We want a palm-sized FPV cinewhoop quadcopter for people who film indoors: estate agents, wedding crews, anyone flying through doorways and close to guests. They fly it through goggles, brush furniture now and then, and sell the footage, so the picture has to be steady. Propellers and guard must stay out of shot down to 40 degrees below the lens's axis. The pilot sets the camera by hand, from level to at least 35 degrees up. Plan on 20,000 a year at a middling price, so cost matters but isn't everything.

It carries the digital video set our customers already use, about 34 g in all. The transmitter is 32.5 x 30.5 x 14.5 mm, with four M1.6 holes on a 25.5 mm square in its top; it draws 10 W at 7.4 to 26.4 V and runs hot. The camera has a 12.6 mm square body and a 12.8 mm barrel, and there are two small antennas on coaxial leads. Power is the usual 7.4 V, 450 mAh pack, 60 x 16 x 13 mm, 27 g, with an XT30 plug, swapped in the field without tools. I want 3.6 minutes from a pack at a mean 41 W. Ready to fly, keep it under 125 g and within 135 mm in length and width, pack plugged in. Full thrust should be at least three times the weight, and a knock of ten times its weight anywhere on the edge shouldn't break or permanently bend anything.

We're a moulding and precision machining shop with hand assembly. We can't cut carbon-fibre laminate, and our presses don't fill polycarbonate thinner than 1 mm.

The designer's answer:

**What the air asks for**

I start with the rotors, because they set the footprint. At the mass limit each of four rotors must give 3 x 125 / 4 = 94 g at full throttle. My mass goal is 100 g. Adding up the pieces by volume gives nearer 113 g, and the board's chips, which aren't drawn, add some 3, so I use 116 g for hover and knocks.

With 45 mm propellers, each lifting 29 g, the ideal hover power is 2.45 W a rotor, or 9.8 W in all. If three tenths of the pack's power reaches the air, that is 33 W. With 10 W for the video the mean is 43 W. Using 80% of the pack, 0.36 Ah x 7.4 V / 43 W gives 0.062 h, or 3.7 minutes.

A 40 mm propeller would make a smaller aircraft, but hover power rises by 45/40. The mean becomes 47 W and the time falls to about 3.4 minutes, which is too short. A 51 mm propeller still fits, with a guard of about 123 mm, but torque at equal thrust grows with diameter. I estimate 4.7 mN m for 95 g at 60,000 rpm with 45 mm, so 51 mm needs 5.3 mN m. The 11 x 2 mm stator I have in mind peaks at 5. So it is 45 mm.

**Keeping the rotors out of the picture**

If the motors stand on top of the frame plate, the guard rings end up 40 to 45 mm above the ground, level with the camera. I hang the motors under the plate instead and let the propellers push. The rings then end 21 mm above the ground and the camera's pivot is at 39.3. With the camera level, the foremost lip is 18 mm below and 18 mm ahead of the lens front, which is 45 degrees down in side view. Tilting up only improves that.

The motors sit on an 80.8 mm diagonal, 57.1 mm between neighbours. The lips are 54 mm across, so 3.1 mm remains between them, and the guard is 111 mm square.

The pack could ride on top, but there it would cover the hot transmitter. I put it at the bottom, where its cradle is also the landing foot, and set it 11 mm behind centre, opposite the camera. Its top is at 15.8 mm, just under the rings at 16.3. It does reach 3.2 mm under each rear duct's edge, which costs some thrust.

**Frame and guard**

The plate carries the motors. Carbon laminate would save about 3 g, but we can't cut it, so this is 1.5 mm 7075-T6, routed and anodised, with 4.5 mm arms. A knock of ten weights is 11.4 N. At a front damper hole at least 3.8 mm of width remains, 21.4 mm from the motor axis: 11.4 x 21.4 / (3.8 x 1.5² / 6) = 171 MPa, about a third of yield, before any stress raising at the hole. Even doubled there, 342 MPa stays under the yield of some 500. Nearer the centre, a 3.5 mm spine that carried the whole moment alone would see 11.4 x 29.2 / (3.5 x 1.5² / 6) = 254 MPa, about half of yield.

Separate guard rings would mean more screws and hand work. One moulding in PA6 with 30% glass makes the four bell-mouthed rings, the web, the board's posts, the battery cradle and a deck for the supply plug. The volume pays for a mould with one rear slide for the battery tunnel. The ring wall is 1.4 mm, thickening toward the roots. The throat leaves 1.35 mm round the blades. Without glass I estimate the rings' free arcs at 5 N/mm, so about 7 N of the knock's 11.4 would bring the wall onto the turning blades. Glass makes them about three times as stiff, and the whole knock then takes 11.4 / 15 = 0.8 mm, but the guard is less tough.

**Motors and propellers**

I buy wound stators, magnets, 1.5 x 4 x 1.2 bearings, washers and clips, and we turn the rest: a 6061 base, a 7075 bell cap, a mild steel flux ring and a hardened 420 shaft. There is no gearing. Hover takes 4.7 x (33/60)² = 1.4 mN m against 3 rated; full thrust takes 4.7 against 5 peak, which is about 7 A at 0.68 mN m an ampere. That last margin is 6% on an estimate, so the torque has to be measured before the stator is settled. Thrust runs from hub to cap, shaft flange, lower bearing and base, then into the plate's underside. It presses the propeller home.

The blades are PA6, 0.6 mm thick outboard, because polycarbonate would have to be 1 mm. The hub is pressed on the 1.5 mm pin by a 1.42 bore over 2 mm. I estimate 5.8 mN m of grip at the loosest tolerance, which needs testing.

**A quiet place for camera and gyro**

The transmitter and camera sit in a PA6 cage that floats on four natural rubber dampers. Each shoulder screw bottoms on a brass insert once the damper is squeezed from 3.1 to 2.8 mm, so the preload doesn't depend on the assembler. The cage's open roof leaves the transmitter's lid in the air, and two sleeves at the tail hold the antennas.

The camera is gripped by a TPU holder between two cheeks. An M2 screw each side clamps it, and steel pins in curved slots end the travel at 0 and 40 degrees.

One 31.5 mm board does everything: flight control, receiver and four speed controllers. It has 4 mm below it and 4.5 mm above, and the video harness's socket takes 2.9 of that, so a second board would raise the plate. It hangs in silicone grommets. Spacers inside them let the frame screws clamp metal on metal. A sagging pack drops below the transmitter's 7.4 V, so the board steps its supply up to 9 V.

**Wires**

Motor leads run under the plate's side braces, taped, and are soldered to pads on the board's underside. They carry about 2 A in hover and 7 A in bursts, while many plugs of this size are rated at 1 A, and one that burns out can drop the aircraft on a guest. The supply leads pass through a fork between the rear rings, clear of the ducts. The XT30 sits against a lug and is tied to the deck, so that plugging doesn't pull on the solder. A six-wire harness rises behind the plate to the transmitter. The camera's lead makes one loop to give slack for tilting.

**Building and mending it**

The guard gets its foam pad and inserts. On the bench the plate gets its dampers and motors, then the board from below, and the motor leads are soldered to it. Plate and board go onto the guard together and are held by four screws, so changing a motor takes an iron and means taking off the cage, which covers the front and rear screws, cutting the supply plug's tie and lifting the plate off. The cage is filled on the bench: the transmitter slides in from the side, then come antennas and camera. It is lowered on and screwed from below through the ducts. The propellers go on after that; later the cage's screws can still be reached between the blades. The pack slides in from behind against a buffer and is closed in by a hook-and-loop strap.

**Check against the brief**

- Mass under 125 g: to be weighed; about 113 g by summing the pieces, plus some 3 g for the board's chips, which aren't drawn, so 116 g, though that misses my own goal of 100.
- Within 135 mm: met, 111 mm wide and 121 mm long over the looped supply leads.
- 3.6 minutes at 41 W: to be tested; at 41 W the pack gives 3.9, but I work out a mean of 43 W, which leaves 3.7.
- Thrust three times the weight: to be tested; 4 x 95 / 116 = 3.3, less what the pack blocks.
- Clear picture to 40 degrees below the axis: to be tested with the lens. From its front it is 45 in side view at the worst tilt, but a lens sees from a point behind its glass, and 3 mm back leaves only 41. The lips lie 28.6 mm to each side, so it is the lower corners of a very wide picture that could catch them.
- Tilt to 35 degrees: met, 0 to 40. Setting it by hand: not shown; the screws' tightness has to be found at which fingers turn the camera and it then stays put.
- Steady picture, and the transmitter's temperature: to be tested.
- Transmitter, camera, antennas and pack: the transmitter's 32.5 mm fits the 33.2 between the cage's legs, the camera's 12.6 its 12.9 pocket, and the pack's 16 x 13 a tunnel of 17.2 x 14.5 with foam; the antennas' 2.65 mm shank is my assumption, to be checked on the customers' set; the pack changes without tools.
- Ten-weight knock: to be tested. By calculation the plate passes, and the rings give 0.8 mm of the 1.35 they have before they touch the blades; whether the guard, less tough with its glass, survives is to be tested, as are propellers, cage and shafts.
- Volume of 20,000: the moulds and turned parts suit it. Price: not costed.

One weak spot stays open: the supply leads loop about 10 mm behind the guard, where a tail-first landing can catch them. Before release the guard needs a bumper behind the loop that still lets a hand reach the plug; the 135 mm limit leaves 14 mm for it.

design.py (build123d, millimetres) builds the pieces and their assembly, and ends with product, the parts list, where each made piece names the folder of its shop programs. Its other words: bodies: what moves as one, the first standing still; joins: how the copies of a body hold; joints: a tree, each at 0 in the pose drawn; holds_by: the pair that keeps a setting, or hand, or load; flexible: thin and springy; stops: copies that meet at the end of a range; cables: drawn only; order: each copy with the way it comes from, and how far; show: about six seconds of the product at work; in_place: wound, tied or threaded where it sits; yearly: how many are made in a year; spec: the ratings, loads, sizes and flows of such a product; drives: what moves each axis; balances: it walks, flies, swims or balances; tolerances: datums, sizes and fits that matter, by piece. Part 1 of 2:

FILE: design.py
"""Palm-sized FPV cinewhoop quadcopter. The camera looks toward -y; the aircraft's left is +x."""

import math

from build123d import *


# ---- Layout
DIAGONAL = 80.8
MOTOR_XY = DIAGONAL / 2 / math.sqrt(2)
# Rear right, front right, front left, rear left: side, end, hand (1 anticlockwise from above), angle of a blade
ROTORS = [(-1, 1, 1, 152), (-1, -1, -1, 238), (1, -1, 1, 270), (1, 1, -1, 10)]
STACK_SQUARE = 25.5  # whoop board standard, 25.5 x 25.5
POST_R = STACK_SQUARE / math.sqrt(2)
DRAFT = 1.0
SLOPE = math.tan(math.radians(DRAFT))

PLATE_Z, PLATE_T = 30.0, 1.5
PLATE_TOP = PLATE_Z + PLATE_T
ARM_W, BRACE_W, BRACE_X = 4.5, 2.2, 30.3
MOTOR_PCD, MOTOR_HOLE, CLIP_HOLE, PAD_R = 6.6, 1.5, 3.7, 2.0  # micro motor standard, 3 x M1.4 on 6.6
FRAME_HOLE, CORNER_R = 2.2, 2.6
DAMPER_X, DAMPER_YS, DAMPER_HOLE, LOBE_R = 13.4, (-13.4, 20.0), 3.6, 3.7
TIE_BAR_W, WINDOW_RIM, SPINE_W = 3.0, 1.6, 3.5
PLATE_FILLET = 0.8

RING_Z, RING_H, RING_BORE_R, RING_LIP_R, RING_WALL, RING_THROAT = 16.3, 4.7, 23.8, 27.0, 1.4, 1.5
HAUNCH = 0.5  # under the lip, each ring's wall thickens toward its roots
RING_TOP = RING_Z + RING_H
WEB_TOP, WEB_T, WEB_REACH = 20.5, 1.3, 30.0
BRIDGE_R, BRIDGE_WALL, BRIDGE_LIP, BRIDGE_LAND_R = 17.0, 1.0, 0.6, 24.5
POST_D, POST_TOP, POST_TAPER = 7.2, 23.5, 10
POST_SEAT, POST_LEAD_IN = 23.0, 0.4  # the insert's top, sunk so that the post centres the spacer
FRAME_INSERT = (3.0, 3.0, 2.0)  # heat-set M2: hole, length, thread; its 3.5 knurl melts into the hole and isn't drawn
CRADLE_FOOT, CRADLE_HEAD, CRADLE_FLOOR = (20.0, 24.0), (20.8, 26.0), 1.3
CRADLE_WELL, CRADLE_ROOF, CRADLE_PLAY, TUNNEL_DRAFT = (17.6, 23.0), 1.5, 0.6, 0.6
MOUTH_L, MOUTH_FLARE, MOUTH_RAMP = 2.0, 0.7, 30  # leads the pack in
BATTERY, BATTERY_Y, BATTERY_Z = (16.0, 60.0, 13.0), 11.0, 2.8  # two-cell 450 mAh stick pack
BATTERY_NOSE, BATTERY_END, BATTERY_TOP = BATTERY_Y - BATTERY[1] / 2, BATTERY_Y + BATTERY[1] / 2, BATTERY_Z + BATTERY[2]
PAD, PAD_SKIVE = (15.0, 20.0, 2.5), (4.0, 1.6)  # foam, squeezed by a third, that presses the pack against the cradle's roof
BUFFER, BUFFER_Z = (11.0, 2.2), 5.5  # stops the pack's nose
STRAP_Z, STRAP_W, STRAP_T = 6.0, 5.0, 0.8  # draws the pack against the buffer
FORK_Y, FORK_L, FORK_TOP, FORK_GAP, FORK_PITCH, PRONG_W = 28.0, 3.0, 25.2, 1.6, 4.0, 1.6  # keeps the two supply leads out of the ducts
DECK_END, DECK_LUG = 52.0, (3.0, 3.0, 4.0)  # carries the supply plug

# ---- Motor, size 1102; heights from the plate's underside
BASE_T, BASE_LOBE_R = 1.6, 1.5
TUBE_D, SEAT_D, TUBE_BORE, TUBE_END = 5.1, 4.8, 3.2, -6.1
BEARING_BORE, BEARING_D, BEARING_W, BEARING_SPLIT = 1.5, 4.0, 1.2, 2.6  # 681X
STATOR_D, STATOR_H, STATOR_TOP, TEETH, TOOTH_W, YOKE_R, SHOE_T = 11.0, 2.0, -3.4, 9, 0.9, 3.0, 0.5
COIL_TURNS = [(2.1, 3.1), (2.5, 3.4), (2.8, 3.3)]  # width and height of each layer
BELL_D, BELL_BORE, BELL_TOP, FLUX_H = 14.0, 13.0, -3.1, 3.1
MAGNETS, MAGNET_H, MAGNET_W, AIR_GAP = 12, 2.4, 2.45, 0.15
CAP_Z = BELL_TOP - FLUX_H
CAP_LIP_H, CAP_LIP_BORE, CAP_DISH, CAP_T, CAP_BEVEL = 0.6, 11.4, 0.2, 1.0, 0.7
CAP_TOOTH_H, CAP_SLOT_W = 0.6, 2.5  # teeth on the lip space the magnets
CAP_HUB_D, CAP_HUB_END, CAP_LEAD_IN = 3.6, -9.0, 0.1
CAP_WINDOWS, CAP_WINDOW_R, CAP_WINDOW_W, CAP_WINDOW_ARC = 4, 4.0, 2.5, 36
SHAFT_D, SHAFT_TOP, SHAFT_END = 1.5, 1.5, -13.5
COLLAR_D = 2.0  # seat for the cap, at the size of the smallest reamer
FLANGE_D, SHAFT_LEAD_IN = 2.5, 0.2  # the cap is pressed home against the flange
WASHER_D, WASHER_T = 2.4, 0.2
CLIP_D, CLIP_T, GROOVE_D, GROOVE_W = 3.2, 0.3, 1.2, 0.4  # DIN 6799 1.2; its 0.34 groove has the width of the narrowest tool
PRESS, RING_PRESS, BEARING_PRESS, BOND = 0.018, 0.02, 0.01, 0.04

# ---- Propeller: 4.7 mN m and 95 g of thrust at 60,000 rpm, which stresses the blade with 20 MPa; hover is at 33,000 rpm
PROP_D, BLADES, HUB_D, HUB_H = 45.0, 3, 4.2, 4.5
HUB_GRIP, HUB_LAND, HUB_PLAY = 0.08, 2.0, 0.02  # the bore guides the shaft, and is tight over its last 2 mm, also when damp, warm and at speed
HUB_BAND = 0.035  # the core pin holds the bore to this each way; the nylon is conditioned before it is pressed on
BLADE_Z, BLADE_CAMBER = 2.5, 0.04
BLADE_T, BLADE_EDGE = 0.6, 0.4
# Station along the blade, trailing edge, leading edge, pitch angle, thickness, height of the chord's middle over BLADE_Z; the root flares into the hub
BLADE_ROWS = [(1, -1.4, 1.4, 30, 2.6, -0.1), (2.4, -1.5, 2.2, 30, 1.7, 0), (4, -1.7, 3.4, 29, 1.2, 0.15), (7, -2, 5.6, 25, 0.95, 0.25), (10, -2.3, 6.4, 20, 0.8, 0.25),
              (14, -2.9, 5.8, 14, 0.65, 0.1), (18, -3.6, 3.8, 11, BLADE_T, -0.1), (21, -4.2, 1.3, 9, BLADE_T, -0.3), (22.8, -4.6, -0.9, 8, BLADE_T, -0.4)]
# Aerofoil: share of the chord behind the leading edge, and of the thickness
AEROFOIL = [(0.03, 0.48), (0.12, 0.83), (0.3, 1), (0.55, 0.83), (0.8, 0.43), (1, 0)]

# ---- Control board and its mounts
BOARD_SIDE, BOARD_T, BOARD_Z, BOARD_CORNER, BOARD_HOLE = 31.5, 1.0, 24.5, 3.0, 4.0
BOARD_TOP = BOARD_Z + BOARD_T
GROMMET_D, GROMMET_WAIST = 5.2, 4.3
SPACER_D, SPACER_BORE = 3.0, 2.2  # inside each grommet: the frame screw clamps plate, spacer and insert, all metal
PLUG_OUT, PLUG_IN = 2.2, 3.2
MOTOR_PAD, MOTOR_PITCH = (14.6, 7.2), 1.25  # three pads for each motor's leads, on the board's underside
VIDEO_SOCKET, VIDEO_PITCH, VIDEO_FACE, VIDEO_OFFSET = (4.2, 8.0, 2.9), 1.0, 15.25, 0.2  # JST SH, 6 poles
SOCKET_WALL, PLUG_GRIP = 0.45, 0.04
SUPPLY_PAD, ANTENNA_PAD = (13.5, 7.2), (-13.4, -8.0)
AERIAL_SLOT, AERIAL_Y = (1.2, 3.0), -24.5  # the receiver's wire goes through the web, away from the blades
XT30, XT30_Y, XT30_PITCH, XT30_NOSE, XT30_GRIP = (10.2, 12.0, 5.2), 42.0, 5.0, 6.0, 5.0
XT30_WAIST_Y, XT30_WAIST_L, XT30_WAIST = 4.0, 2.7, 0.4  # the plug's finger groove takes a rib of the deck and the tie
BALANCE_PLUG, BALANCE_PITCH, BALANCE_LEAD = (9.8, 7.5, 4.0), 2.5, 5.0  # JST XH, 3 poles
TAPE_Y, TAPE_L, TAPE_T, WIRE_D = 11.2, 5.0, 0.4, 0.8

# ---- Cage
DAMPER_D, DAMPER_H, DAMPER_FLANGE_D, DAMPER_FLANGE_T = 6.0, 3.1, 5.0, 0.8
SHOULDER_D, SHOULDER_L = 2.2, 5.0  # the cage screw seats on its insert when the damper is squeezed by a tenth
FOOT_Z, FOOT_R, FOOT_H, FOOT_ROUND = 34.0, 3.8, 4.4, 1.2
FOOT_SEAT, FOOT_RECESS_D, FOOT_RELIEF = FOOT_Z + 0.3, 5.0, 0.6
CAGE_INSERT = (2.6, 2.5, 1.6)  # heat-set M1.6: hole, length, thread; its 3.0 knurl melts into the hole and isn't drawn
ROOF_Z, ROOF_TOP, BROW_TOP, HOOP_TOP, ROOF_BEVEL = 47.7, 49.9, 50.2, 50.8, 6
CHEEK_IN, CHEEK_WEB, CHEEK_OUT, CHEEK_DRAFT = 9.9, 11.5, 12.5, 0.6  # 20 mm camera bay
BROW_Y, LEG_FRONT_Y, LEG_REAR_Y, HOOP_Y = -20.4, -13.3, 19.9, 24.2
ROOF_EDGE = [(CHEEK_WEB, BROW_Y), (CHEEK_WEB, LEG_FRONT_Y), (11.1, -7), (8.5, -3.2), (8.5, 8.5), (11.1, 13), (CHEEK_WEB, LEG_REAR_Y), (CHEEK_WEB, 27)]
ROOF_WINDOWS = [[(8.5, -16), (8.5, -7.5), (5.6, -4)], [(6, -1.6), (6, 7.2)], [(5.8, 9.5), (8.7, 14), (8.7, 21.8)]]
CHEEK = [(BROW_Y, BROW_TOP), (-38.5, 46.3), (-44.4, 37.8), (-43.8, 35.3), (-35.7, 31.2), (-27, 30), (BROW_Y, 35.5)]
CHEEK_RIM = 2.0
CHEEK_WINDOW, CHEEK_SLOT = [(-23.5, 46.3), (-30, 44.9), (-23.5, 39)], ((-36.6, 43.2), (-39.8, 38.4), 1.6)
EAR_R, EAR_T, EAR_HOLE = 1.9, 1.0, 1.8
SLEEVE_X, SLEEVE_RISE, SLEEVE_DOWN, SLEEVE_D, SLEEVE_L, TAIL_L, TAIL_T = 6.0, 30, 3.4, 4.5, 4.5, 7.3, 1.6
SLEEVE_BORE, SLEEVE_DEPTH = 2.5, 8.0
SLIT_W, SLIT_DOWN = 1.0, 1.0  # under each sleeve: takes the antenna's lead, whose plug is wider than the bore
WING_Y, WING_X, WING_Z = 27.4, 15.7, 39.5

# ---- Video unit, camera and antennas
UNIT, UNIT_Y, UNIT_SQUARE = (30.5, 32.5, 14.5), 3.3, 25.5
UNIT_CASE_H, UNIT_LID_H, UNIT_TRAY_H, UNIT_STEP, UNIT_POST_D = 9.0, 3.3, 2.2, 1.1, 4.0
UNIT_BELLY = (21.0, 24.0)
ANTENNA_D, ANTENNA_L, WHIP_D, WHIP_BEND, WHIP_ARC = 3.0, 5.0, 0.9, 4.0, 80
ANTENNA_SHANK_D, FERRULE_D, FERRULE_L = 2.65, 1.9, 1.8
COAX_X, COAX_D, COAX_H, COAX_WELL, COAX_TAIL, COAX_ANGLE = 7.0, 1.8, 1.2, (3.2, 0.6), 2.4, 40  # U.FL sockets in the unit's rear wall
CAMERA_PLUG, CAMERA_PLUG_X, CAMERA_LOOP_Y, CAMERA_LOOP_R = (6.0, 3.5, 1.6), 3.0, -17.0, 4.6  # in the unit's front wall
PIVOT_Y, PIVOT_Z, TILT, TILT_MAX = -30.2, 39.3, 15, 40
PIVOT_HOLE, PIVOT_BOSS_D, PIVOT_BOSS_X = 2.2, 4.4, 11.9
INSERT_AF, INSERT_L, INSERT_GROOVE, INSERT_X = 4.0, 3.0, (3.2, 1.0), 10.0  # hexagon insert M2, moulded in
STOP_R, STOP_ANGLE, STOP_D, STOP_L, STOP_X = 6.3, 78, 1.5, 5.0, 7.2  # pins in the curved slots, ISO 2338
LENS_D, LENS_FRONT, GLASS_D, CAMERA_W, CAMERA_FACE, CAMERA_BACK, CAMERA_COVER = 12.8, 7.2, 7.0, 12.6, 1.0, -3.0, (9.0, 3.0)
HOLDER_W, COLLAR_OUT_R, HOOD_START, HOOD_THROAT_R, HOOD_END, HOOD_MOUTH_R, HOOD_RAKE = 20.2, 7.8, 4.0, 7.9, 13.0, 11.0, 17
HOOD_DIP, HOOD_SLOT = (6.0, 1.0), (4.4, 9.4)  # radius and depth of the dip between the two petals; width and reach of the slot under the lens
LENS_RINGS = [(4.5, 0.6), (5.1, 0.3)]  # radius and depth of the bezel's steps
LENS_GRIP = 0.3
TIE_Y, TIE_W, TIE_T, TIE_HEAD = -1.8, 2.5, 0.9, (3.6, 4.0, 3.6)

# ---- Screws: thread, pitch, length, head diameter, head height
MOTOR_SCREW = (1.4, 0.3, 3.0, 2.3, 0.7)
FRAME_SCREW = (2.0, 0.4, 12.0, 3.3, 1.1)
UNIT_SCREW = (1.6, 0.35, 5.0, 2.7, 0.9)
CAMERA_SCREW = (2.0, 0.4, 5.0, 3.3, 1.0)
CAGE_SCREW = (1.6, 0.35, 7.5, 4.6, 0.9)

BOTTOM = (Align.CENTER, Align.CENTER, Align.MIN)
TOP = (Align.CENTER, Align.CENTER, Align.MAX)
MOTOR_PLACES = [Location((sx * MOTOR_XY, sy * MOTOR_XY, PLATE_Z), math.degrees(math.atan2(sy, sx))) for sx, sy, _, _ in ROTORS]
DAMPER_SPOTS = [(sx * DAMPER_X, y) for y in DAMPER_YS for sx in (-1, 1)]
UNIT_SPOTS = [(sx * UNIT_SQUARE / 2, UNIT_Y + sy * UNIT_SQUARE / 2) for sy in (-1, 1) for sx in (-1, 1)]
# The cage's slanted tail: its origin lies between the sleeves, its z runs along the antennas
TAIL_WAY = Vector(0, math.cos(math.radians(SLEEVE_RISE)), math.sin(math.radians(SLEEVE_RISE)))
TAIL_DOWN = Vector(0, TAIL_WAY.Z, -TAIL_WAY.Y)
TAIL = Plane(Vector(0, HOOP_Y, HOOP_TOP) + TAIL_DOWN * SLEEVE_DOWN, x_dir=(1, 0, 0), z_dir=TAIL_WAY)


def polar(radius, angle):
    return radius * math.cos(math.radians(angle)), radius * math.sin(math.radians(angle))


def both_sides(half):
    """A symmetric outline from its +x half."""
    return [*half, *[(-x, y) for x, y in reversed(half)]]


def outline(plane, points, radius=0.0):
    """A polygon on a plane, with its corners rounded."""
    area = sum(a[0] * b[1] - b[0] * a[1] for a, b in zip(points, [*points[1:], points[0]]))
    with BuildSketch(plane) as sketch:
        Polygon(*(points if area > 0 else points[::-1]), align=None)
        if radius:
            fillet(sketch.vertices(), radius)
    return sketch.sketch


def oblong(plane, width, height, radius=0.0):
    return outline(plane, both_sides([(width / 2, -height / 2), (width / 2, height / 2)]), radius)


def sharp_corners(sketch):
    """The vertices of a sketch at which two edges meet at an angle."""
    found = []
    for vertex in sketch.vertices():
        ways = [e.tangent_at(t) for e in sketch.edges() for t in (0, 1) if (e.position_at(t) - Vector(vertex)).length < 1e-4]
        if ways[0].cross(ways[1]).length > 0.02:
            found.append(vertex)
    return found


# ---------------------------------------------------------------- frame
def plate_holes():
    """The plate's holes by diameter."""
    return {MOTOR_HOLE: [tuple((m * Pos(*polar(MOTOR_PCD / 2, 120 * k))).position)[:2] for m in MOTOR_PLACES for k in range(3)],
            FRAME_HOLE: [polar(POST_R, 90 * k) for k in range(4)],
            DAMPER_HOLE: DAMPER_SPOTS,
            CLIP_HOLE: [tuple(m.position)[:2] for m in MOTOR_PLACES]}


def plate_outline():
    """Diamond centre, four arms, two side braces, motor pads and damper lobes."""
    with BuildSketch() as sketch:
        RectangleRounded(STACK_SQUARE + 2 * CORNER_R, STACK_SQUARE + 2 * CORNER_R, CORNER_R, rotation=45)
        for angle in (45, -45):
            Rectangle(DIAGONAL, ARM_W, rotation=angle)
        with Locations((BRACE_X, 0), (-BRACE_X, 0)):
            Rectangle(BRACE_W, 2 * MOTOR_XY)
        pad = outline(Plane.XY, [polar(MOTOR_PCD / 2 + 2 * PAD_R, 120 * k) for k in range(3)], PAD_R)
        for place in MOTOR_PLACES:
            add(pad.moved(Pos(0, 0, -PLATE_Z) * place))
        with Locations(*DAMPER_SPOTS):
            Circle(LOBE_R)
        front_y, rear_y = DAMPER_YS
        for sx in (1, -1):
            SlotCenterPoint((sx * (DAMPER_X - 1.5), front_y + 1.5), (sx * DAMPER_X, front_y), 2 * LOBE_R)
        add(outline(Plane.XY, both_sides([(DAMPER_X - ARM_W, front_y + ARM_W), (DAMPER_X + 1, front_y - LOBE_R - 0.4), (CORNER_R, -POST_R - 1)])))
        add(outline(Plane.XY, both_sides([(DAMPER_X - ARM_W, DAMPER_X - ARM_W), (DAMPER_X + 2, DAMPER_X + 2), (DAMPER_X + 2, rear_y), (DAMPER_X, rear_y + TIE_BAR_W / 2), (CORNER_R, POST_R + CORNER_R + 0.4)])))
        near, far = SPINE_W / math.sqrt(2), POST_R - WINDOW_RIM * math.sqrt(2)
        side = (far - near) / 2
        window = outline(Plane.XY, [(near, 0), (near + side, -side), (far - 1.2, -1.2), (far - 1.2, 1.2), (near + side, side)])
        with PolarLocations(0, 4):
            add(window, mode=Mode.SUBTRACT)
        fillet(sharp_corners(sketch.sketch), PLATE_FILLET)
    return sketch.sketch


def make_plate():
    with BuildPart() as plate:
        extrude(plate_outline(), PLATE_T, dir=(0, 0, 1))
        for diameter, spots in plate_holes().items():
            with Locations(*spots):
                Hole(diameter / 2)
    return plate.part


def battery_tunnel():
    """The room for the battery: drafted toward the rear, where its sides and floor flare into a mouth."""
    half, sections = CRADLE_HEAD[1] / 2, []
    for y, flare in ((-half, 0), (half - MOUTH_L, 0), (half, MOUTH_FLARE)):
        grow = (y + half) * math.tan(math.radians(TUNNEL_DRAFT))
        side = BATTERY[0] / 2 + CRADLE_PLAY + grow + flare
        sections.append(outline(Plane.XZ.offset(-y), both_sides([(side, CRADLE_FLOOR - grow - flare), (side, BATTERY_TOP + grow)]), 0.5).wire())
    return Solid.make_loft(sections, ruled=True)


def cradle_well():
    """Cores the cradle out from above, down to its roof."""
    return extrude(oblong(Plane.XY.offset(BATTERY_TOP + CRADLE_ROOF), *CRADLE_WELL, 3), RING_H + 3, taper=-2 * DRAFT, mode=Mode.PRIVATE)


def post_hole():
    """A lead-in, the insert's seat, and room for the screw's tip."""
    bore, floor, tip, low = FRAME_INSERT[0] / 2, POST_SEAT - FRAME_INSERT[1], FRAME_HOLE / 2, WEB_TOP - WEB_T - 0.5
    return revolve(outline(Plane.XZ, [(0, POST_TOP), (bore + POST_LEAD_IN, POST_TOP), (bore, POST_TOP - POST_LEAD_IN), (bore, floor), (tip, floor), (tip, low), (0, low)]), Axis.Z, mode=Mode.PRIVATE)


def make_guard():
    """Four bell-mouthed rings, joined by a centre web and four outer bridges, with posts and the plug's deck above and the battery cradle below."""
    throat_z, wall_r, web_z = RING_Z + RING_THROAT, RING_BORE_R + RING_WALL, WEB_TOP - WEB_T
    waist_y = XT30_Y + XT30_WAIST_Y
    with BuildPart() as disc:
        with BuildSketch(Plane.XZ):
            with BuildLine():
                Polyline((0, RING_TOP), (0, RING_Z), (wall_r, RING_Z), (wall_r + 0.05, throat_z))
                RadiusArc((wall_r + 0.05, throat_z), (RING_LIP_R, WEB_TOP - 0.3), 6)
                Polyline((RING_LIP_R, WEB_TOP - 0.3), (RING_LIP_R, RING_TOP - 0.2), (RING_LIP_R - 0.2, RING_TOP), (0, RING_TOP))
            make_face()
        revolve(axis=Axis.Z)
    with BuildPart() as duct:
        with BuildSketch(Plane.XZ):
            with BuildLine():
                Polyline((RING_LIP_R - 0.5, RING_TOP), (RING_LIP_R - 0.5, RING_TOP + 1), (0, RING_TOP + 1), (0, RING_Z - 1), (RING_BORE_R - 0.03, RING_Z - 1), (RING_BORE_R + 0.05, throat_z))
                RadiusArc((RING_BORE_R + 0.05, throat_z), (RING_LIP_R - 0.5, RING_TOP), 3.4)
            make_face()
        revolve(axis=Axis.Z)
    reach = math.sqrt((BRIDGE_R + BRIDGE_LAND_R) ** 2 - MOTOR_XY ** 2)
    span = math.degrees(math.atan2(MOTOR_XY, reach))
    with BuildPart() as bridge:
        section = [(BRIDGE_R + 0.08, RING_Z), (BRIDGE_R + BRIDGE_WALL - 0.08, RING_Z), (BRIDGE_R + BRIDGE_WALL, WEB_TOP), (BRIDGE_R - BRIDGE_LIP, WEB_TOP), (BRIDGE_R - BRIDGE_LIP, WEB_TOP - 0.6), (BRIDGE_R, WEB_TOP - 1.3)]
        revolve(outline(Plane.XZ.rotated((0, 0, 180 - span)), section), Axis.Z, 2 * span)
    with BuildPart() as haunches:
        with Locations((0, 0, RING_Z)):
            with PolarLocations(DIAGONAL / 2 - HAUNCH, 4, 45):
                Cone(wall_r + HAUNCH - 0.15, wall_r + HAUNCH - 0.05, WEB_TOP - 0.5 - RING_Z, align=BOTTOM)
    with BuildPart() as guard:
        with BuildSketch(Plane.XY.offset(WEB_TOP)):
            Rectangle(2 * WEB_REACH, 2 * WEB_REACH)
            with PolarLocations(WEB_REACH + 0.5, 4):
                Circle(2.6, mode=Mode.SUBTRACT)
            # Deck, notched for the plug's tie
            add(outline(Plane.XY, both_sides([(XT30[0] / 2, FORK_Y - FORK_L), (XT30[0] / 2, DECK_END - 1.5), (XT30[0] / 2 - 1.5, DECK_END)])))
            with Locations((XT30[0] / 2, waist_y), (-XT30[0] / 2, waist_y)):
                Rectangle(2 * XT30_WAIST, XT30_WAIST_L, mode=Mode.SUBTRACT)
        extrude(amount=-WEB_T)
        with Locations(*[m * Pos(0, 0, -PLATE_Z) for m in MOTOR_PLACES]):
            add(disc.part)
        add(haunches.part)
        with PolarLocations(MOTOR_XY + reach, 4):
            add(bridge.part)
        loft([oblong(Plane.XY, *CRADLE_FOOT), oblong(Plane.XY.offset(WEB_TOP), *CRADLE_HEAD)], ruled=True)
        chamfer(guard.edges().group_by(Axis.Z)[0].filter_by(Axis.Y), 0.4)
        # Ramp over the cradle's mouth, and the buffer in front of it
        ramp_y, ramp_z = CRADLE_HEAD[1] / 2 - 1, RING_Z - 0.2
        ramp_end = ramp_y + (web_z - ramp_z) / math.tan(math.radians(MOUTH_RAMP))
        extrude(outline(Plane.YZ, [(ramp_y, ramp_z), (ramp_end, web_z), (ramp_y, web_z)]), CRADLE_FOOT[0] / 2 - 0.5, both=True)
        extrude(oblong(Plane((0, BATTERY_NOSE - BUFFER[1] / 2, web_z)), *BUFFER, 0.5), BUFFER_Z - web_z, taper=DRAFT)
        with Locations(*[m * Pos(0, 0, -PLATE_Z) for m in MOTOR_PLACES]):
            add(duct.part, mode=Mode.SUBTRACT)
        # Posts for the board, each with a stepped hole for its insert
        with BuildSketch(Plane.XY.offset(WEB_TOP)):
            with PolarLocations(POST_R, 4):
                Circle(POST_D / 2)
        extrude(amount=POST_TOP - WEB_TOP, taper=POST_TAPER)
        with PolarLocations(POST_R, 4):
            add(post_hole(), mode=Mode.SUBTRACT)
        # The supply plug's lug and rib
        with BuildSketch(Plane((0, XT30_Y - DECK_LUG[1] / 2, WEB_TOP))):
            Rectangle(*DECK_LUG[:2])
        extrude(amount=DECK_LUG[2], taper=DRAFT)
        with Locations((0, waist_y, WEB_TOP)):
            Box(XT30[0] - 3, XT30_WAIST_L - 0.2, XT30_WAIST, align=BOTTOM)
        # Fork for the supply leads, between the rear rings
        with BuildSketch(Plane((0, FORK_Y, WEB_TOP - WEB_T + 0.1))):
            Rectangle(FORK_PITCH - FORK_GAP + 0.1, FORK_L)
            with GridLocations(FORK_PITCH + FORK_GAP + PRONG_W, 0, 2, 1):
                Rectangle(PRONG_W + 0.1, FORK_L)
        extrude(amount=FORK_TOP - WEB_TOP + WEB_T - 0.1, taper=DRAFT)
        with BuildSketch(Plane((0, AERIAL_Y, WEB_TOP))):
            RectangleRounded(*AERIAL_SLOT, 0.5)
        extrude(amount=-WEB_T, mode=Mode.SUBTRACT)
        add(battery_tunnel(), mode=Mode.SUBTRACT)
        add(cradle_well(), mode=Mode.SUBTRACT)
    return guard.part


def cage_bay(bottom):
    """The room between the cage's sides, drafted downward from the roof."""
    low = CHEEK_IN + (ROOF_Z - bottom) * math.tan(math.radians(CHEEK_DRAFT))
    return Solid.extrude(outline(Plane.XZ.offset(-70), both_sides([(low, bottom), (CHEEK_IN, ROOF_Z)])).face(), (0, -140, 0))


def foot_plan(y, way):
    """A foot from above: round outside, running into the leg on the side given by way."""
    with BuildSketch(Plane.XY.offset(FOOT_Z)) as plan:
        with BuildLine():
            a, b = polar(FOOT_R, 62), polar(FOOT_R, -86)
            start, end = (DAMPER_X + a[0], y + way * a[1]), (DAMPER_X + b[0], y + way * b[1])
            inner = CHEEK_IN - 2
            ThreePointArc(start, (DAMPER_X + FOOT_R, y), end)
            Polyline(end, (inner, end[1] - way * (end[0] - inner) * math.tan(math.radians(4))), (inner, start[1] + way * (start[0] - inner) * math.tan(math.radians(28))), start)
        make_face()
    return plan.sketch


def foot_pocket():
    """A recess that centres the foot on its damper, the insert's seat, and room for the screw's tip."""
    recess, bore, floor, tip = FOOT_RECESS_D / 2, CAGE_INSERT[0] / 2, FOOT_SEAT + CAGE_INSERT[1], CAGE_INSERT[2] / 2 + 0.1
    return revolve(outline(Plane.XZ, [(0, FOOT_Z), (recess + 0.3, FOOT_Z), (recess, FOOT_SEAT), (bore, FOOT_SEAT), (bore, floor), (tip, floor), (tip, floor + FOOT_RELIEF), (0, floor + FOOT_RELIEF)]), Axis.Z, mode=Mode.PRIVATE)


def cage_moulding():
    """Open roof on two side frames: camera cheeks in front, four feet below, antenna sleeves behind."""
    front_y, rear_y = DAMPER_YS
    side_plane, foot_top = Plane.YZ.offset(CHEEK_IN), FOOT_Z + FOOT_H
    tail_end = Vector(0, HOOP_Y, HOOP_TOP) + TAIL_DOWN * TAIL_L
    with BuildPart() as feet:
        for y, way in ((front_y, -1), (rear_y, 1)):
            extrude(foot_plan(y, way), FOOT_H, dir=(0, 0, 1))
        fillet([e for e in feet.edges().group_by(Axis.Z)[-1] if e.center().X > CHEEK_IN], FOOT_ROUND)
        split(bisect_by=Plane((CHEEK_IN, 0, foot_top - 0.02), z_dir=(SLOPE, 0, 1)), keep=Keep.BOTTOM)
    with BuildPart() as side:
        # Cheek: a web with a bevelled rim, a window, a slot, the pivot's boss and the curved slot that limits the tilt
        extrude(outline(side_plane, CHEEK), CHEEK_WEB - CHEEK_IN)
        extrude(outline(Plane.YZ.offset(CHEEK_WEB), CHEEK), CHEEK_OUT - CHEEK_WEB, taper=28)
        with BuildSketch(Plane.YZ.offset(CHEEK_OUT)):
            add(outline(Plane.XY, CHEEK))
            offset(amount=-CHEEK_RIM, kind=Kind.INTERSECTION)
        extrude(amount=CHEEK_WEB - CHEEK_OUT - 0.2, taper=20, mode=Mode.SUBTRACT)
        with BuildSketch(side_plane):
            with Locations((PIVOT_Y, PIVOT_Z)):
                Circle(PIVOT_BOSS_D / 2)
        extrude(amount=PIVOT_BOSS_X - CHEEK_IN)
        with BuildSketch(side_plane):
            add(outline(Plane.XY, CHEEK_WINDOW, 0.8))
            start, end, width = CHEEK_SLOT
            SlotCenterPoint((Vector(start) + Vector(end)) / 2, end, width)
            SlotArc(Edge.make_circle(STOP_R, Plane((PIVOT_Y, PIVOT_Z, 0)), 180 + STOP_ANGLE - TILT_MAX + 1, 180 + STOP_ANGLE - 1), STOP_D + 0.2)
            with Locations((PIVOT_Y, PIVOT_Z)):
                Circle(PIVOT_HOLE / 2)
        extrude(amount=CHEEK_OUT - CHEEK_IN, mode=Mode.SUBTRACT)
        # Legs, which flare out to the feet
        extrude(outline(side_plane, [(BROW_Y, BROW_TOP), CHEEK[-1], (BROW_Y, FOOT_Z), (LEG_FRONT_Y, FOOT_Z), (LEG_FRONT_Y, BROW_TOP)]), CHEEK_WEB - CHEEK_IN)
        extrude(outline(side_plane, [(LEG_REAR_Y, FOOT_Z), (WING_Y - 1, FOOT_Z), (tail_end.Y, WING_Z), (tail_end.Y, tail_end.Z), (HOOP_Y, HOOP_TOP), (LEG_REAR_Y, HOOP_TOP)]), CHEEK_WEB - CHEEK_IN)
        add(feet.part)
        root = CHEEK_WEB - 0.5
        loft([outline(Plane.XY.offset(foot_top - FOOT_ROUND), [(root, LEG_FRONT_Y - 0.1), (root, LEG_FRONT_Y - 5.4), (DAMPER_X + 1.6, LEG_FRONT_Y - 3), (DAMPER_X + 3, LEG_FRONT_Y - 0.3)]),
              outline(Plane.XY.offset(ROOF_Z - 1), [(root, LEG_FRONT_Y - 0.1), (root, LEG_FRONT_Y - 5.4), (CHEEK_WEB + 0.2, LEG_FRONT_Y - 3), (CHEEK_WEB + 0.4, LEG_FRONT_Y - 0.13)])], ruled=True)
        loft([outline(Plane.YZ.offset(root), [(WING_Y - 3.2, WING_Z - 2.2), (WING_Y, WING_Z - 2.2), (WING_Y - 1.2, ROOF_Z - 0.1), (WING_Y - 4.4, ROOF_Z - 0.1)]),
              outline(Plane.YZ.offset(WING_X), [(WING_Y - 3, WING_Z - 1), (WING_Y - 0.2, WING_Z - 1), (WING_Y - 0.35, WING_Z), (WING_Y - 3.15, WING_Z)])], ruled=True)
    with BuildPart() as cage:
        # Roof, with three windows and the rounded corners of the camera's opening
        extrude(outline(Plane.XY.offset(ROOF_Z), both_sides([(CHEEK_IN + 0.5, BROW_Y - 1.5), *ROOF_EDGE])), HOOP_TOP - ROOF_Z, taper=ROOF_BEVEL)
        for half in ROOF_WINDOWS:
            extrude(outline(Plane.XY.offset(ROOF_Z), both_sides(half), 0.8), HOOP_TOP - ROOF_Z, taper=-ROOF_BEVEL, mode=Mode.SUBTRACT)
        with Locations((0, BROW_Y - 5, ROOF_Z)):
            add(extrude(oblong(Plane.XY, 2 * CHEEK_IN, 10, 1.4), HOOP_TOP - ROOF_Z, mode=Mode.PRIVATE), mode=Mode.SUBTRACT)
        add(side.part)
        add(side.part.mirror(Plane.YZ))
        with BuildSketch(TAIL):
            with Locations((0, SLEEVE_DOWN - TAIL_L / 2)):
                Rectangle(2 * CHEEK_WEB - 1, TAIL_L)
        extrude(amount=-TAIL_T)
        crown = [CHEEK[1], CHEEK[0], (LEG_FRONT_Y, BROW_TOP), (-5, ROOF_TOP), (12, ROOF_TOP), (HOOP_Y - 3, HOOP_TOP), (HOOP_Y, HOOP_TOP), (tail_end.Y, tail_end.Z), (tail_end.Y + 5, tail_end.Z), (tail_end.Y + 5, HOOP_TOP + 5), (CHEEK[1][0], HOOP_TOP + 5)]
        extrude(outline(Plane.YZ, crown), CHEEK_OUT + 1, both=True, mode=Mode.SUBTRACT)
        add(cage_bay(PLATE_Z - 1) & Solid.make_box(40, 80, 40, Plane((-20, -60, FOOT_Z - 15))), mode=Mode.SUBTRACT)
        add(cage_bay(PLATE_Z - 1) & Solid.make_box(40, 60, 14, Plane((-20, 0, PLATE_Z - 1))), mode=Mode.SUBTRACT)
        # Ears for the video unit's screws
        with BuildSketch(Plane.XY.offset(ROOF_Z)):
            for x, y in UNIT_SPOTS:
                with Locations((x - math.copysign(0.6, x), y)):
                    SlotCenterToCenter(1.2, 2 * EAR_R)
        extrude(amount=EAR_T)
        with Locations(*[(x, y, ROOF_Z) for x, y in UNIT_SPOTS]):
            Cylinder(EAR_HOLE / 2, EAR_T, align=BOTTOM, mode=Mode.SUBTRACT)
        with Locations(*DAMPER_SPOTS):
            add(foot_pocket(), mode=Mode.SUBTRACT)
        with BuildSketch(TAIL):
            with GridLocations(2 * SLEEVE_X, 0, 2, 1):
                Circle(SLEEVE_D / 2)
        extrude(amount=SLEEVE_L, taper=2 * DRAFT)
        with BuildSketch(TAIL.offset(SLEEVE_L)):
            with Locations((-SLEEVE_X, SLIT_DOWN), (SLEEVE_X, SLIT_DOWN)):
                Rectangle(SLIT_W, TAIL_L, align=(Align.CENTER, Align.MIN))
        extrude(amount=-SLEEVE_L - TAIL_T, mode=Mode.SUBTRACT)
    return cage.part


def make_cage():
    """The moulding, with its sleeves drilled to grip the antennas."""
    moulding = cage_moulding()
    with BuildPart() as cage:
        add(moulding)
        with BuildSketch(TAIL.offset(SLEEVE_L)):
            with GridLocations(2 * SLEEVE_X, 0, 2, 1):
                Circle(SLEEVE_BORE / 2)
        extrude(amount=-SLEEVE_DEPTH, mode=Mode.SUBTRACT)
    return cage.part


def make_damper():
    """A ball above the plate, a neck in it and a flange below; z = 0 is the plate's underside."""
    bore, neck, top = SHOULDER_D / 2, DAMPER_HOLE / 2, PLATE_T + DAMPER_H
    with BuildPart() as damper:
        with BuildSketch(Plane.XZ):
            with BuildLine():
                Polyline((DAMPER_D / 2 - 0.7, top), (bore, top), (bore, -DAMPER_FLANGE_T), (DAMPER_FLANGE_D / 2 - 0.3, -DAMPER_FLANGE_T), (DAMPER_FLANGE_D / 2, 0), (neck, 0), (neck, PLATE_T), (DAMPER_D / 2 - 0.7, PLATE_T))
                ThreePointArc((DAMPER_D / 2 - 0.7, PLATE_T), (DAMPER_D / 2, PLATE_T + DAMPER_H / 2), (DAMPER_D / 2 - 0.7, top))
            make_face()
        revolve(axis=Axis.Z)
    return damper.part


def make_grommet():
    """Sits on a spacer and holds the board in its groove; z = 0 is the board's underside."""
    bore, neck, rim, low, high = SPACER_D / 2, BOARD_HOLE / 2, GROMMET_D / 2, POST_TOP - BOARD_Z, PLATE_Z - BOARD_Z
    with BuildPart() as grommet:
        revolve(outline(Plane.XZ, [(bore, low), (rim - 0.3, low), (rim, low + 0.5), (rim, 0), (neck, 0), (neck, BOARD_T), (rim, BOARD_T), (rim, BOARD_T + 1), (GROMMET_WAIST / 2, high), (bore, high)]), Axis.Z)
    return grommet.part


def make_board():
    with BuildPart() as board:
        with BuildSketch():
            RectangleRounded(BOARD_SIDE, BOARD_SIDE, BOARD_CORNER)
            with GridLocations(STACK_SQUARE, STACK_SQUARE, 2, 2):
                Circle(BOARD_HOLE / 2, mode=Mode.SUBTRACT)
        extrude(amount=BOARD_T)
    return board.part


# ---------------------------------------------------------------- motor
def base_outline():
    return outline(Plane.XY, [polar(MOTOR_PCD / 2 + 2 * BASE_LOBE_R, 120 * k) for k in range(3)], BASE_LOBE_R)


def make_motor_base():
    """Three-cornered flange on a tube, with a bearing seat in each end and a shoulder for the stator."""
    with BuildPart() as base:
        extrude(base_outline(), -BASE_T)
        Cylinder(TUBE_D / 2, -STATOR_TOP, align=TOP)
        Cylinder(SEAT_D / 2, -TUBE_END, align=TOP)
        Hole(TUBE_BORE / 2)
        with Locations((0, 0, -BEARING_W), (0, 0, TUBE_END)):
            Cylinder((BEARING_D - BEARING_PRESS) / 2, BEARING_W, align=BOTTOM, mode=Mode.SUBTRACT)
        ends = base.edges().filter_by(GeomType.CIRCLE).filter_by(lambda e: e.is_closed and e.radius > TUBE_BORE / 2 + 0.1).group_by(Axis.Z)
        chamfer(ends[0] + ends[-1], 0.1)
        with PolarLocations(MOTOR_PCD / 2, 3):
            Hole(MOTOR_SCREW[0] / 2)
    return base.part


def make_bell_cap():
    """Dished cap with a toothed lip that centres the flux ring and spaces the magnets, and four cooling windows."""
    floor, back, hub, bore = CAP_Z - CAP_DISH, CAP_Z - CAP_T, CAP_HUB_D / 2, COLLAR_D / 2
    lip, lip_top, rim = (BELL_BORE + RING_PRESS) / 2, CAP_Z + CAP_LIP_H + CAP_TOOTH_H, BELL_D / 2
    with BuildPart() as cap:
        revolve(outline(Plane.XZ, [(bore, floor - CAP_LEAD_IN), (bore + CAP_LEAD_IN, floor), (CAP_LIP_BORE / 2, floor), (CAP_LIP_BORE / 2, lip_top), (lip - 0.15, lip_top), (lip, lip_top - 0.3), (lip, CAP_Z), (rim, CAP_Z),
                                   (rim, back + CAP_BEVEL), (rim - CAP_BEVEL, back), (hub, back), (hub, CAP_HUB_END + 0.2), (hub - 0.2, CAP_HUB_END), (bore, CAP_HUB_END)]), Axis.Z)
        with BuildSketch(Plane.XY.offset(lip_top)):
            with PolarLocations(CAP_LIP_BORE / 2 + 0.3, MAGNETS):
                Rectangle(2, CAP_SLOT_W)
        extrude(amount=-CAP_TOOTH_H, mode=Mode.SUBTRACT)
        with BuildSketch(Plane.XY.offset(floor)):
            with PolarLocations(0, CAP_WINDOWS):
                SlotArc(Edge.make_circle(CAP_WINDOW_R, start_angle=0, end_angle=CAP_WINDOW_ARC), CAP_WINDOW_W)
        extrude(amount=-CAP_T, mode=Mode.SUBTRACT)
    return cap.part


def make_flux_ring():
    with BuildPart() as ring:
        with Locations((0, 0, CAP_Z)):
            Cylinder(BELL_D / 2, FLUX_H, align=BOTTOM)
            Hole(BELL_BORE / 2)
        chamfer(ring.edges().filter_by(GeomType.CIRCLE).group_by(Axis.Z)[-1].sort_by(SortBy.RADIUS)[-1], 0.1)
    return ring.part


def make_shaft():
    """Runs in both bearings; its collar carries the cap, and its flange lies between cap and lower bearing; a groove takes the clip."""
    floor = CAP_Z - CAP_DISH
    with BuildPart() as shaft:
        with Locations((0, 0, SHAFT_END)):
            Cylinder(SHAFT_D / 2, SHAFT_TOP - SHAFT_END, align=BOTTOM)
        chamfer(shaft.edges().filter_by(GeomType.CIRCLE), 0.15)
        with Locations((0, 0, CAP_HUB_END)):
            Cylinder((COLLAR_D + PRESS) / 2, floor - CAP_HUB_END, align=BOTTOM)
        chamfer(shaft.edges().filter_by(GeomType.CIRCLE).group_by(SortBy.RADIUS)[-1].sort_by(Axis.Z)[0], SHAFT_LEAD_IN)
        with Locations((0, 0, floor)):
            Cylinder(FLANGE_D / 2, TUBE_END - floor, align=BOTTOM)
        with BuildSketch(Plane.XY.offset(WASHER_T)):
            Circle(SHAFT_D)
            Circle(GROOVE_D / 2, mode=Mode.SUBTRACT)
        extrude(amount=GROOVE_W, mode=Mode.SUBTRACT)
    return shaft.part


def make_ring(outer, bore, height):
    with BuildPart() as ring:
        Cylinder(outer / 2, height, align=BOTTOM)
        Hole(bore / 2)
    return ring.part


def make_stator_core():
    with BuildPart() as core:
        with BuildSketch(Plane.XY.offset(STATOR_TOP)):
            Circle(STATOR_D / 2)
            Circle(STATOR_D / 2 - SHOE_T, mode=Mode.SUBTRACT)
            with PolarLocations(STATOR_D / 2, TEETH, 180 / TEETH):
                Rectangle(4 * SHOE_T, TOOTH_W, mode=Mode.SUBTRACT)
            with PolarLocations((STATOR_D - SHOE_T) / 4, TEETH):
                Rectangle((STATOR_D - SHOE_T) / 2, TOOTH_W)
            Circle(YOKE_R)
            Circle((SEAT_D + BOND) / 2, mode=Mode.SUBTRACT)
        extrude(amount=-STATOR_H)
    return core.part


def make_winding():
    """Nine coils of enamelled wire, linked above the yoke."""
    start, middle = YOKE_R + 0.05, STATOR_TOP - STATOR_H / 2
    layer = (STATOR_D / 2 - SHOE_T - 0.25 - start) / len(COIL_TURNS)
    with BuildPart() as coil:
        for k, (width, height) in enumerate(COIL_TURNS):
            with BuildPart():
                extrude(oblong(Plane((start + k * layer, 0, middle), x_dir=(0, 1, 0), z_dir=(1, 0, 0)), width, height, 0.9), layer)
                fillet(edges().filter_by(Axis.X, reverse=True), 0.2)
        with Locations((0, 0, middle)):
            Box(STATOR_D, TOOTH_W, STATOR_H, mode=Mode.SUBTRACT)
    with BuildPart() as winding:
        with PolarLocations(0, TEETH):
            add(coil.part)
        with Locations((0, 0, STATOR_TOP + 0.1)):
            add(make_ring(2 * start + 0.6, 2 * start - 0.3, 0.2))
    return winding.part


def make_magnet():
    """An arc with parallel sides."""
    with BuildPart() as magnet:
        with BuildSketch(Plane.XY.offset(CAP_Z + CAP_LIP_H)):
            Circle((BELL_BORE - BOND) / 2)
            Circle(STATOR_D / 2 + AIR_GAP, mode=Mode.SUBTRACT)
            Rectangle(BELL_D, MAGNET_W, align=(Align.MIN, Align.CENTER), mode=Mode.INTERSECT)
        extrude(amount=MAGNET_H)
    return magnet.part


def make_clip():
    with BuildPart() as clip:
        with BuildSketch():
            Circle(CLIP_D / 2)
            Circle(GROOVE_D / 2, mode=Mode.SUBTRACT)
            add(outline(Plane.XY, [(0, -0.5), (CLIP_D / 2, -0.75), (CLIP_D / 2, 0.75), (0, 0.5)]), mode=Mode.SUBTRACT)
        extrude(amount=CLIP_T)
    return clip.part


def blade_mean(row, hand, share):
    """A point (y, z) of a blade's cambered mean line, at a share of the chord behind the leading edge."""
    _, trail, lead, angle, _, lift = row
    chord = lead - trail
    return hand * (lead - share * chord), BLADE_Z + lift + chord * ((0.5 - share) * math.tan(math.radians(angle)) + BLADE_CAMBER * (4 * share * (1 - share) - 2 / 3))


def blade_section(row, hand):
    """The aerofoil at one station: a round nose, and a fine trailing edge."""
    station, _, _, angle, thickness, _ = row

    def flank(way):
        for share, fullness in AEROFOIL:
            y, z = blade_mean(row, hand, share)
            yield y, z + way * (fullness * (thickness - 0.3 * BLADE_EDGE) + share * BLADE_EDGE) / 2 / math.cos(math.radians(angle))

    nose, upper, lower = blade_mean(row, hand, 0), list(flank(1)), list(flank(-1))
    with BuildSketch(Plane.YZ.offset(station)) as section:
        with BuildLine():
            Spline(*upper[::-1], nose, *lower)
            Line(lower[-1], upper[-1])
        make_face()
    return section.sketch


def make_propeller(hand):
    """Three swept, tapering blades on a hub that is pushed on the shaft; hand 1 turns anticlockwise from above and blows downward."""
    with BuildPart() as blade:
        loft([blade_section(row, hand) for row in BLADE_ROWS])
        Cylinder(PROP_D / 2, 4 * HUB_H, rotation=(0, 0, 180), mode=Mode.INTERSECT)
    with BuildPart() as propeller:
        Cylinder(HUB_D / 2, HUB_H, align=BOTTOM, rotation=(0, 0, hand * 180 / BLADES + hand * 10))
        chamfer(propeller.edges().filter_by(GeomType.CIRCLE), 0.2)
        with PolarLocations(0, BLADES):
            add(blade.part)
        tight, wide = (SHAFT_D - HUB_GRIP) / 2, (SHAFT_D + HUB_PLAY) / 2
        revolve(outline(Plane.XZ, [(0, 0), (tight, 0), (tight, HUB_LAND), (wide, HUB_LAND + 0.2), (wide, HUB_H - 0.2), (wide + 0.2, HUB_H), (0, HUB_H)]), Axis.Z, mode=Mode.SUBTRACT)
    return propeller.part


# ---------------------------------------------------------------- video
# The camera and its holder are built about the pivot, looking along +z, with +y up.
STOP_PLACES = [Location((sx * STOP_X, *polar(STOP_R, -STOP_ANGLE)[::-1]), (0, sx * 90, 0)) for sx in (-1, 1)]
INSERT_PLACES = [Location((sx * INSERT_X, 0, 0), (0, sx * 90, 0)) for sx in (-1, 1)]


def insert_blank(proud=0.0):
    """The hexagon keys it against turning, the groove against pulling out."""
    groove_d, groove_l = INSERT_GROOVE
    with BuildPart(mode=Mode.PRIVATE) as blank:
        with BuildSketch(Plane.XY.offset(-INSERT_L)):
            RegularPolygon(INSERT_AF / 2, 6, major_radius=False)
        extrude(amount=INSERT_L + proud)
        with BuildSketch(Plane.XY.offset(-INSERT_L / 2)):
            Circle(INSERT_AF)
            Circle(groove_d / 2, mode=Mode.SUBTRACT)
        extrude(amount=groove_l / 2, both=True, mode=Mode.SUBTRACT)
    return blank.part


def hood_openings():
    """The dip between the hood's petals, and the slot under the lens."""
    with BuildPart(mode=Mode.PRIVATE) as openings:
        with Locations((0, -HOOD_MOUTH_R, HOOD_END + HOOD_DIP[0] - HOOD_DIP[1])):
            Cylinder(HOOD_DIP[0], 8, rotation=(90 - HOOD_RAKE, 0, 0))
        with BuildSketch(Plane((0, -HOOD_THROAT_R, HOOD_START))):
            RectangleRounded(HOOD_SLOT[0], 2 * (HOOD_SLOT[1] - HOOD_THROAT_R), 0.8)
        extrude(amount=HOOD_END - HOOD_START, taper=-DRAFT)
    return openings.part

def make_camera_holder():
    """A collar that grips the lens, two ears with the inserts, and a flared hood that ends in two petals. The cheeks squeeze it by 0.1 a side."""
    half = HOLDER_W / 2
    with BuildPart() as holder:
        revolve(outline(Plane.XZ, [(HOOD_THROAT_R, HOOD_START), (HOOD_THROAT_R + 1.7, HOOD_START), (HOOD_THROAT_R + 2.5, HOOD_START + 1.6), (HOOD_MOUTH_R + 1.3, HOOD_END), (HOOD_MOUTH_R, HOOD_END), (HOOD_THROAT_R + 0.1, HOOD_START + 1.6)]), Axis.Z)
        split(bisect_by=Plane((0, -HOOD_MOUTH_R, HOOD_END), z_dir=(0, *polar(1, 90 - HOOD_RAKE))), keep=Keep.BOTTOM)
        add(hood_openings(), mode=Mode.SUBTRACT)
        with BuildSketch(Plane.XY.offset(HOOD_START)):
            with BuildSketch(mode=Mode.PRIVATE) as bridge:
                Rectangle(HOLDER_W, 13)
                with Locations((0, 4)):
                    Rectangle(9, 10.6)
            Circle(COLLAR_OUT_R - 0.4)
            add(bridge.sketch)
        extrude(amount=CAMERA_FACE - HOOD_START)
        ear = [(-STOP_R - 2.1, HOOD_START), (-STOP_R - 1.9, -0.8), (-2.5, -4), (3, -10.5), (6.5, -10), (7, HOOD_START)]
        for sx in (1, -1):
            extrude(outline(Plane.YZ.offset(sx * half), ear, 1.0), -sx * (half - CAMERA_W / 2 - 0.1))
        Box(HOLDER_W, 60, 60, mode=Mode.INTERSECT)
        with Locations((0, 0, CAMERA_FACE)):
            Cylinder((LENS_D - LENS_GRIP) / 2, HOOD_START - CAMERA_FACE, align=BOTTOM, mode=Mode.SUBTRACT)
        # Room for the camera's body, drafted toward the back
        loft([oblong(Plane.XY.offset(CAMERA_FACE), CAMERA_W + 0.3, 20), oblong(Plane.XY.offset(-12), CAMERA_W + 0.8, 20)], ruled=True, mode=Mode.SUBTRACT)
        Cylinder(CAMERA_SCREW[0] / 2, HOLDER_W, rotation=(0, 90, 0), mode=Mode.SUBTRACT)
        with Locations(*INSERT_PLACES):
            add(insert_blank(half - INSERT_X), mode=Mode.SUBTRACT)
        for place in STOP_PLACES:
            with Locations(place):
                Cylinder(STOP_D / 2 - 0.04, STOP_L, align=BOTTOM, mode=Mode.SUBTRACT)
    return holder.part


def make_insert():
    with BuildPart() as insert:
        add(insert_blank())
        Hole(CAMERA_SCREW[0] / 2)
    return insert.part


def make_heat_insert(size):
    outer, length, thread = size
    with BuildPart() as insert:
        Cylinder(outer / 2, length, align=TOP)
        Hole(thread / 2)
    return insert.part


def make_stop_pin():
    with BuildPart() as pin:
        Cylinder(STOP_D / 2, STOP_L, align=BOTTOM)
        chamfer(pin.edges().filter_by(GeomType.CIRCLE), 0.15)
    return pin.part


def make_camera():
    with BuildPart() as camera:
        extrude(oblong(Plane.XY.offset(CAMERA_BACK), CAMERA_W, CAMERA_W, 1.5), CAMERA_FACE - CAMERA_BACK)
        with Locations((0, 0, CAMERA_FACE)):
            Cylinder(LENS_D / 2, LENS_FRONT - CAMERA_FACE, align=BOTTOM)
        chamfer(camera.edges().sort_by(Axis.Z)[-1], 0.35)
        with Locations((0, 0, LENS_FRONT)):
            Cone(GLASS_D / 2 + 0.6, LENS_D / 2 - 1, 0.7, align=TOP, mode=Mode.SUBTRACT)
            Cylinder(GLASS_D / 2, 1.6, align=TOP, mode=Mode.SUBTRACT)
            for radius, depth in LENS_RINGS:
                Cylinder(radius, depth, align=TOP, mode=Mode.SUBTRACT)
    return camera.part


def make_lens():
    with BuildPart() as lens:
        with BuildSketch(Plane.XZ):
            with BuildLine():
                Polyline((0, LENS_FRONT), (0, LENS_FRONT - 1.6), (GLASS_D / 2, LENS_FRONT - 1.6), (GLASS_D / 2, LENS_FRONT - 0.7))
                TangentArc((0, LENS_FRONT), (GLASS_D / 2, LENS_FRONT - 0.7), tangent=(1, 0))
            make_face()
        revolve(axis=Axis.Z)
    return lens.part


def make_camera_cover():
    side, depth = CAMERA_COVER
    with BuildPart() as cover:
        extrude(oblong(Plane.XY.offset(CAMERA_BACK), side - 1.5, side + 2, 0.6), -depth / 2)
        extrude(oblong(Plane.XY.offset(CAMERA_BACK - depth / 2), side, side, 0.6), -depth / 2)
    return cover.part


# The video unit is built about the middle of its top face.
def unit_layer(top, inset):
    """The case's outline, notched for the corner posts."""
    with BuildSketch(Plane.XY.offset(top)) as layer:
        RectangleRounded(UNIT[0] - 2 * inset, UNIT[1] - 2 * inset * 1.5, 1.0)
        with GridLocations(UNIT_SQUARE + 4, UNIT_SQUARE + 4, 2, 2):
            RectangleRounded(UNIT_POST_D + 4, UNIT_POST_D + 4, UNIT_POST_D / 2, mode=Mode.SUBTRACT)
    return layer.sketch


def make_unit_lid():
    """Stepped heat-spreading lid with shallow vents."""
    with BuildPart() as lid:
        for k, inset in enumerate((1.6, 0.8, 0)):
            extrude(unit_layer(-k * UNIT_STEP, inset), -UNIT_STEP)
        with BuildSketch():
            with GridLocations(22.6, 10.4, 2, 2):
                SlotOverall(3.6, 0.9)
            with Locations((0, 0.5)):
                RectangleRounded(11, 16, 1)
        extrude(amount=-0.3, mode=Mode.SUBTRACT)
    return lid.part


def make_unit_core():
    """The boards between lid and tray, with four tapped posts, USB-C socket, card slot, link button, and the sockets of harness, antennas and camera."""
    middle = -(UNIT_LID_H + UNIT_CASE_H - UNIT_TRAY_H) / 2
    with BuildPart() as core:
        extrude(oblong(Plane.XY.offset(-UNIT_LID_H), UNIT[0] - 0.8, UNIT[1] - 0.8, 3), UNIT_LID_H + UNIT_TRAY_H - UNIT_CASE_H)
        with GridLocations(UNIT_SQUARE, UNIT_SQUARE, 2, 2):
            Cylinder(UNIT_POST_D / 2 - 0.05, UNIT_CASE_H, align=TOP)
            Hole(UNIT_SCREW[0] / 2, UNIT_SCREW[2] + 0.5)
        with BuildSketch(Plane((-UNIT[0] / 2, 0, middle), x_dir=(0, 1, 0), z_dir=(1, 0, 0))):
            with Locations((4.5, 0)):
                SlotOverall(8.4, 2.6)
                Rectangle(6.4, 0.7, mode=Mode.SUBTRACT)
            with Locations((-9, 0)):
                SlotOverall(3.4, 1.2)
        extrude(amount=4, mode=Mode.SUBTRACT)
        with Locations((UNIT[0] / 2, 2, middle)):
            Box(6, 11.5, 1, mode=Mode.SUBTRACT)
        with Locations(Plane((0, UNIT[1] / 2 - 0.4, middle), x_dir=(1, 0, 0), z_dir=(0, 1, 0))):
            Box(VIDEO_SOCKET[1] - 2 * SOCKET_WALL, VIDEO_SOCKET[2] - 2 * SOCKET_WALL, PLUG_IN, align=TOP, mode=Mode.SUBTRACT)
            with GridLocations(2 * COAX_X, 0, 2, 1):
                Cylinder(COAX_WELL[0] / 2, COAX_WELL[1], align=TOP, mode=Mode.SUBTRACT)
                with Locations((0, 0, -COAX_WELL[1])):
                    Cylinder(COAX_D / 2, COAX_H, align=BOTTOM)
        with Locations((CAMERA_PLUG_X, 0.4 - UNIT[1] / 2, middle)):
            Box(CAMERA_PLUG[0] - PLUG_GRIP, *CAMERA_PLUG[1:], mode=Mode.SUBTRACT)
    return core.part


def make_unit_tray():
    """Stepped lower case with a finned belly."""
    with BuildPart() as tray:
        for k, inset in enumerate((0, 0.5)):
            extrude(unit_layer(UNIT_TRAY_H - UNIT_CASE_H - k * UNIT_STEP, inset), -UNIT_STEP)
        extrude(oblong(Plane.XY.offset(-UNIT_CASE_H), *UNIT_BELLY, 1.5), UNIT_CASE_H - UNIT[2])
        with Locations((0, 0, -UNIT[2])):
            with GridLocations(2.6, 0, 7, 1):
                Box(1.3, UNIT[1], 2.5, align=BOTTOM, mode=Mode.SUBTRACT)
    return tray.part


def make_antenna():
    """Sleeve dipole in a soft jacket, pushed into the sleeve up to its shoulder; z = 0 is the outer face of the cage's tail."""
    with BuildPart() as antenna:
        with Locations((0, 0, SLEEVE_L)):
            Cylinder(ANTENNA_D / 2, ANTENNA_L, align=BOTTOM)
            Cylinder(ANTENNA_SHANK_D / 2, SLEEVE_L + TAIL_T, align=TOP)
        ends = antenna.edges().filter_by(GeomType.CIRCLE).sort_by(Axis.Z)
        chamfer([ends[0], ends[-1]], 0.35)
    return antenna.part


def make_ferrule():
    """The crimp that joins the antenna to its lead."""
    with BuildPart() as ferrule:
        with Locations((0, 0, -TAIL_T)):
            Cylinder(FERRULE_D / 2, FERRULE_L, align=TOP)
        chamfer(ferrule.edges().sort_by(Axis.Z)[0], 0.3)
    return ferrule.part


def make_antenna_plug():
    """U.FL plug; z = 0 is the top of its socket, and the lead leaves along +x."""
    with BuildPart() as plug:
        with Locations((0, 0, 0.2 - COAX_H)):
            Cylinder(COAX_D / 2 + 0.25, COAX_H + 0.8, align=BOTTOM)
        Box(COAX_TAIL, 1.2, 1, align=(Align.MIN, Align.CENTER, Align.MIN))
        Cylinder((COAX_D - PLUG_GRIP) / 2, COAX_H, align=TOP, mode=Mode.SUBTRACT)
    return plug.part


def make_camera_plug():
    """Micro-coaxial plug with a grip flange, about the middle of its socket's mouth."""
    width, length, height = CAMERA_PLUG
    with BuildPart() as plug:
        Box(width, length, height)
        with Locations((0, -length / 2, 0)):
            Box(width + 1, 0.7, height, align=(Align.CENTER, Align.MIN, Align.CENTER))
    return plug.part


def make_whip():
    """The bare tip, curled toward the other antenna."""
    root = SLEEVE_L + ANTENNA_L
    with BuildPart() as whip:
        with BuildSketch(Plane.XY.offset(root)):
            Circle(WHIP_D / 2)
        revolve(axis=Axis((WHIP_BEND, 0, root), (0, 1, 0)), revolution_arc=WHIP_ARC)
    return whip.part


def make_cable_tie():
    """Drawn tight over the roof's rails and round the video unit, its head on the right-hand edge."""
    half = [(UNIT_BELLY[0] / 2, ROOF_Z - UNIT[2]), (UNIT[0] / 2 - 0.5, ROOF_Z - UNIT_CASE_H), (UNIT[0] / 2, ROOF_Z - UNIT_CASE_H + UNIT_STEP),
            (UNIT[0] / 2, ROOF_Z - 2 * UNIT_STEP), (UNIT[0] / 2 - 0.8, ROOF_Z - UNIT_STEP), (UNIT[0] / 2 - 1.6, ROOF_Z)]
    round_unit = [*[(-x, z) for x, z in reversed(half)], *half]
    with BuildSketch() as inside:
        with BuildLine():
            Polyline(*round_unit)
            ThreePointArc(round_unit[-1], (ROOF_EDGE[3][0] - 0.2, ROOF_TOP), round_unit[0])
        make_face()
    loop = inside.sketch
    with BuildPart() as tie:
        with BuildSketch(Plane.XZ):
            add(loop)
            offset(amount=TIE_T)
        extrude(amount=TIE_W / 2, both=True)
        with BuildPart():
            with Locations(Pos(-UNIT[0] / 2 - 0.7, 0, ROOF_Z + 0.6) * Rot(0, -50, 0)):
                Box(*TIE_HEAD)
                fillet(edges(), 0.5)
                with Locations((-TIE_HEAD[0] / 2, 0, -1)):
                    Box(3, TIE_W, TIE_T)
        with BuildSketch(Plane.XZ):
            add(loop)
        extrude(amount=TIE_HEAD[1], both=True, mode=Mode.SUBTRACT)
    return tie.part


# ---------------------------------------------------------------- leads, plugs and screws
def make_socket(size):
    """Side-entry socket, its mouth at x = 0 and facing +x, standing on z = 0."""
    depth, width, height = size
    with BuildPart() as socket:
        Box(depth, width, height, align=(Align.MAX, Align.CENTER, Align.MIN))
        with Locations((0, 0, height / 2)):
            Box(PLUG_IN, width - 2 * SOCKET_WALL, height - 2 * SOCKET_WALL, align=(Align.MAX, Align.CENTER, Align.CENTER), mode=Mode.SUBTRACT)
    return socket.part
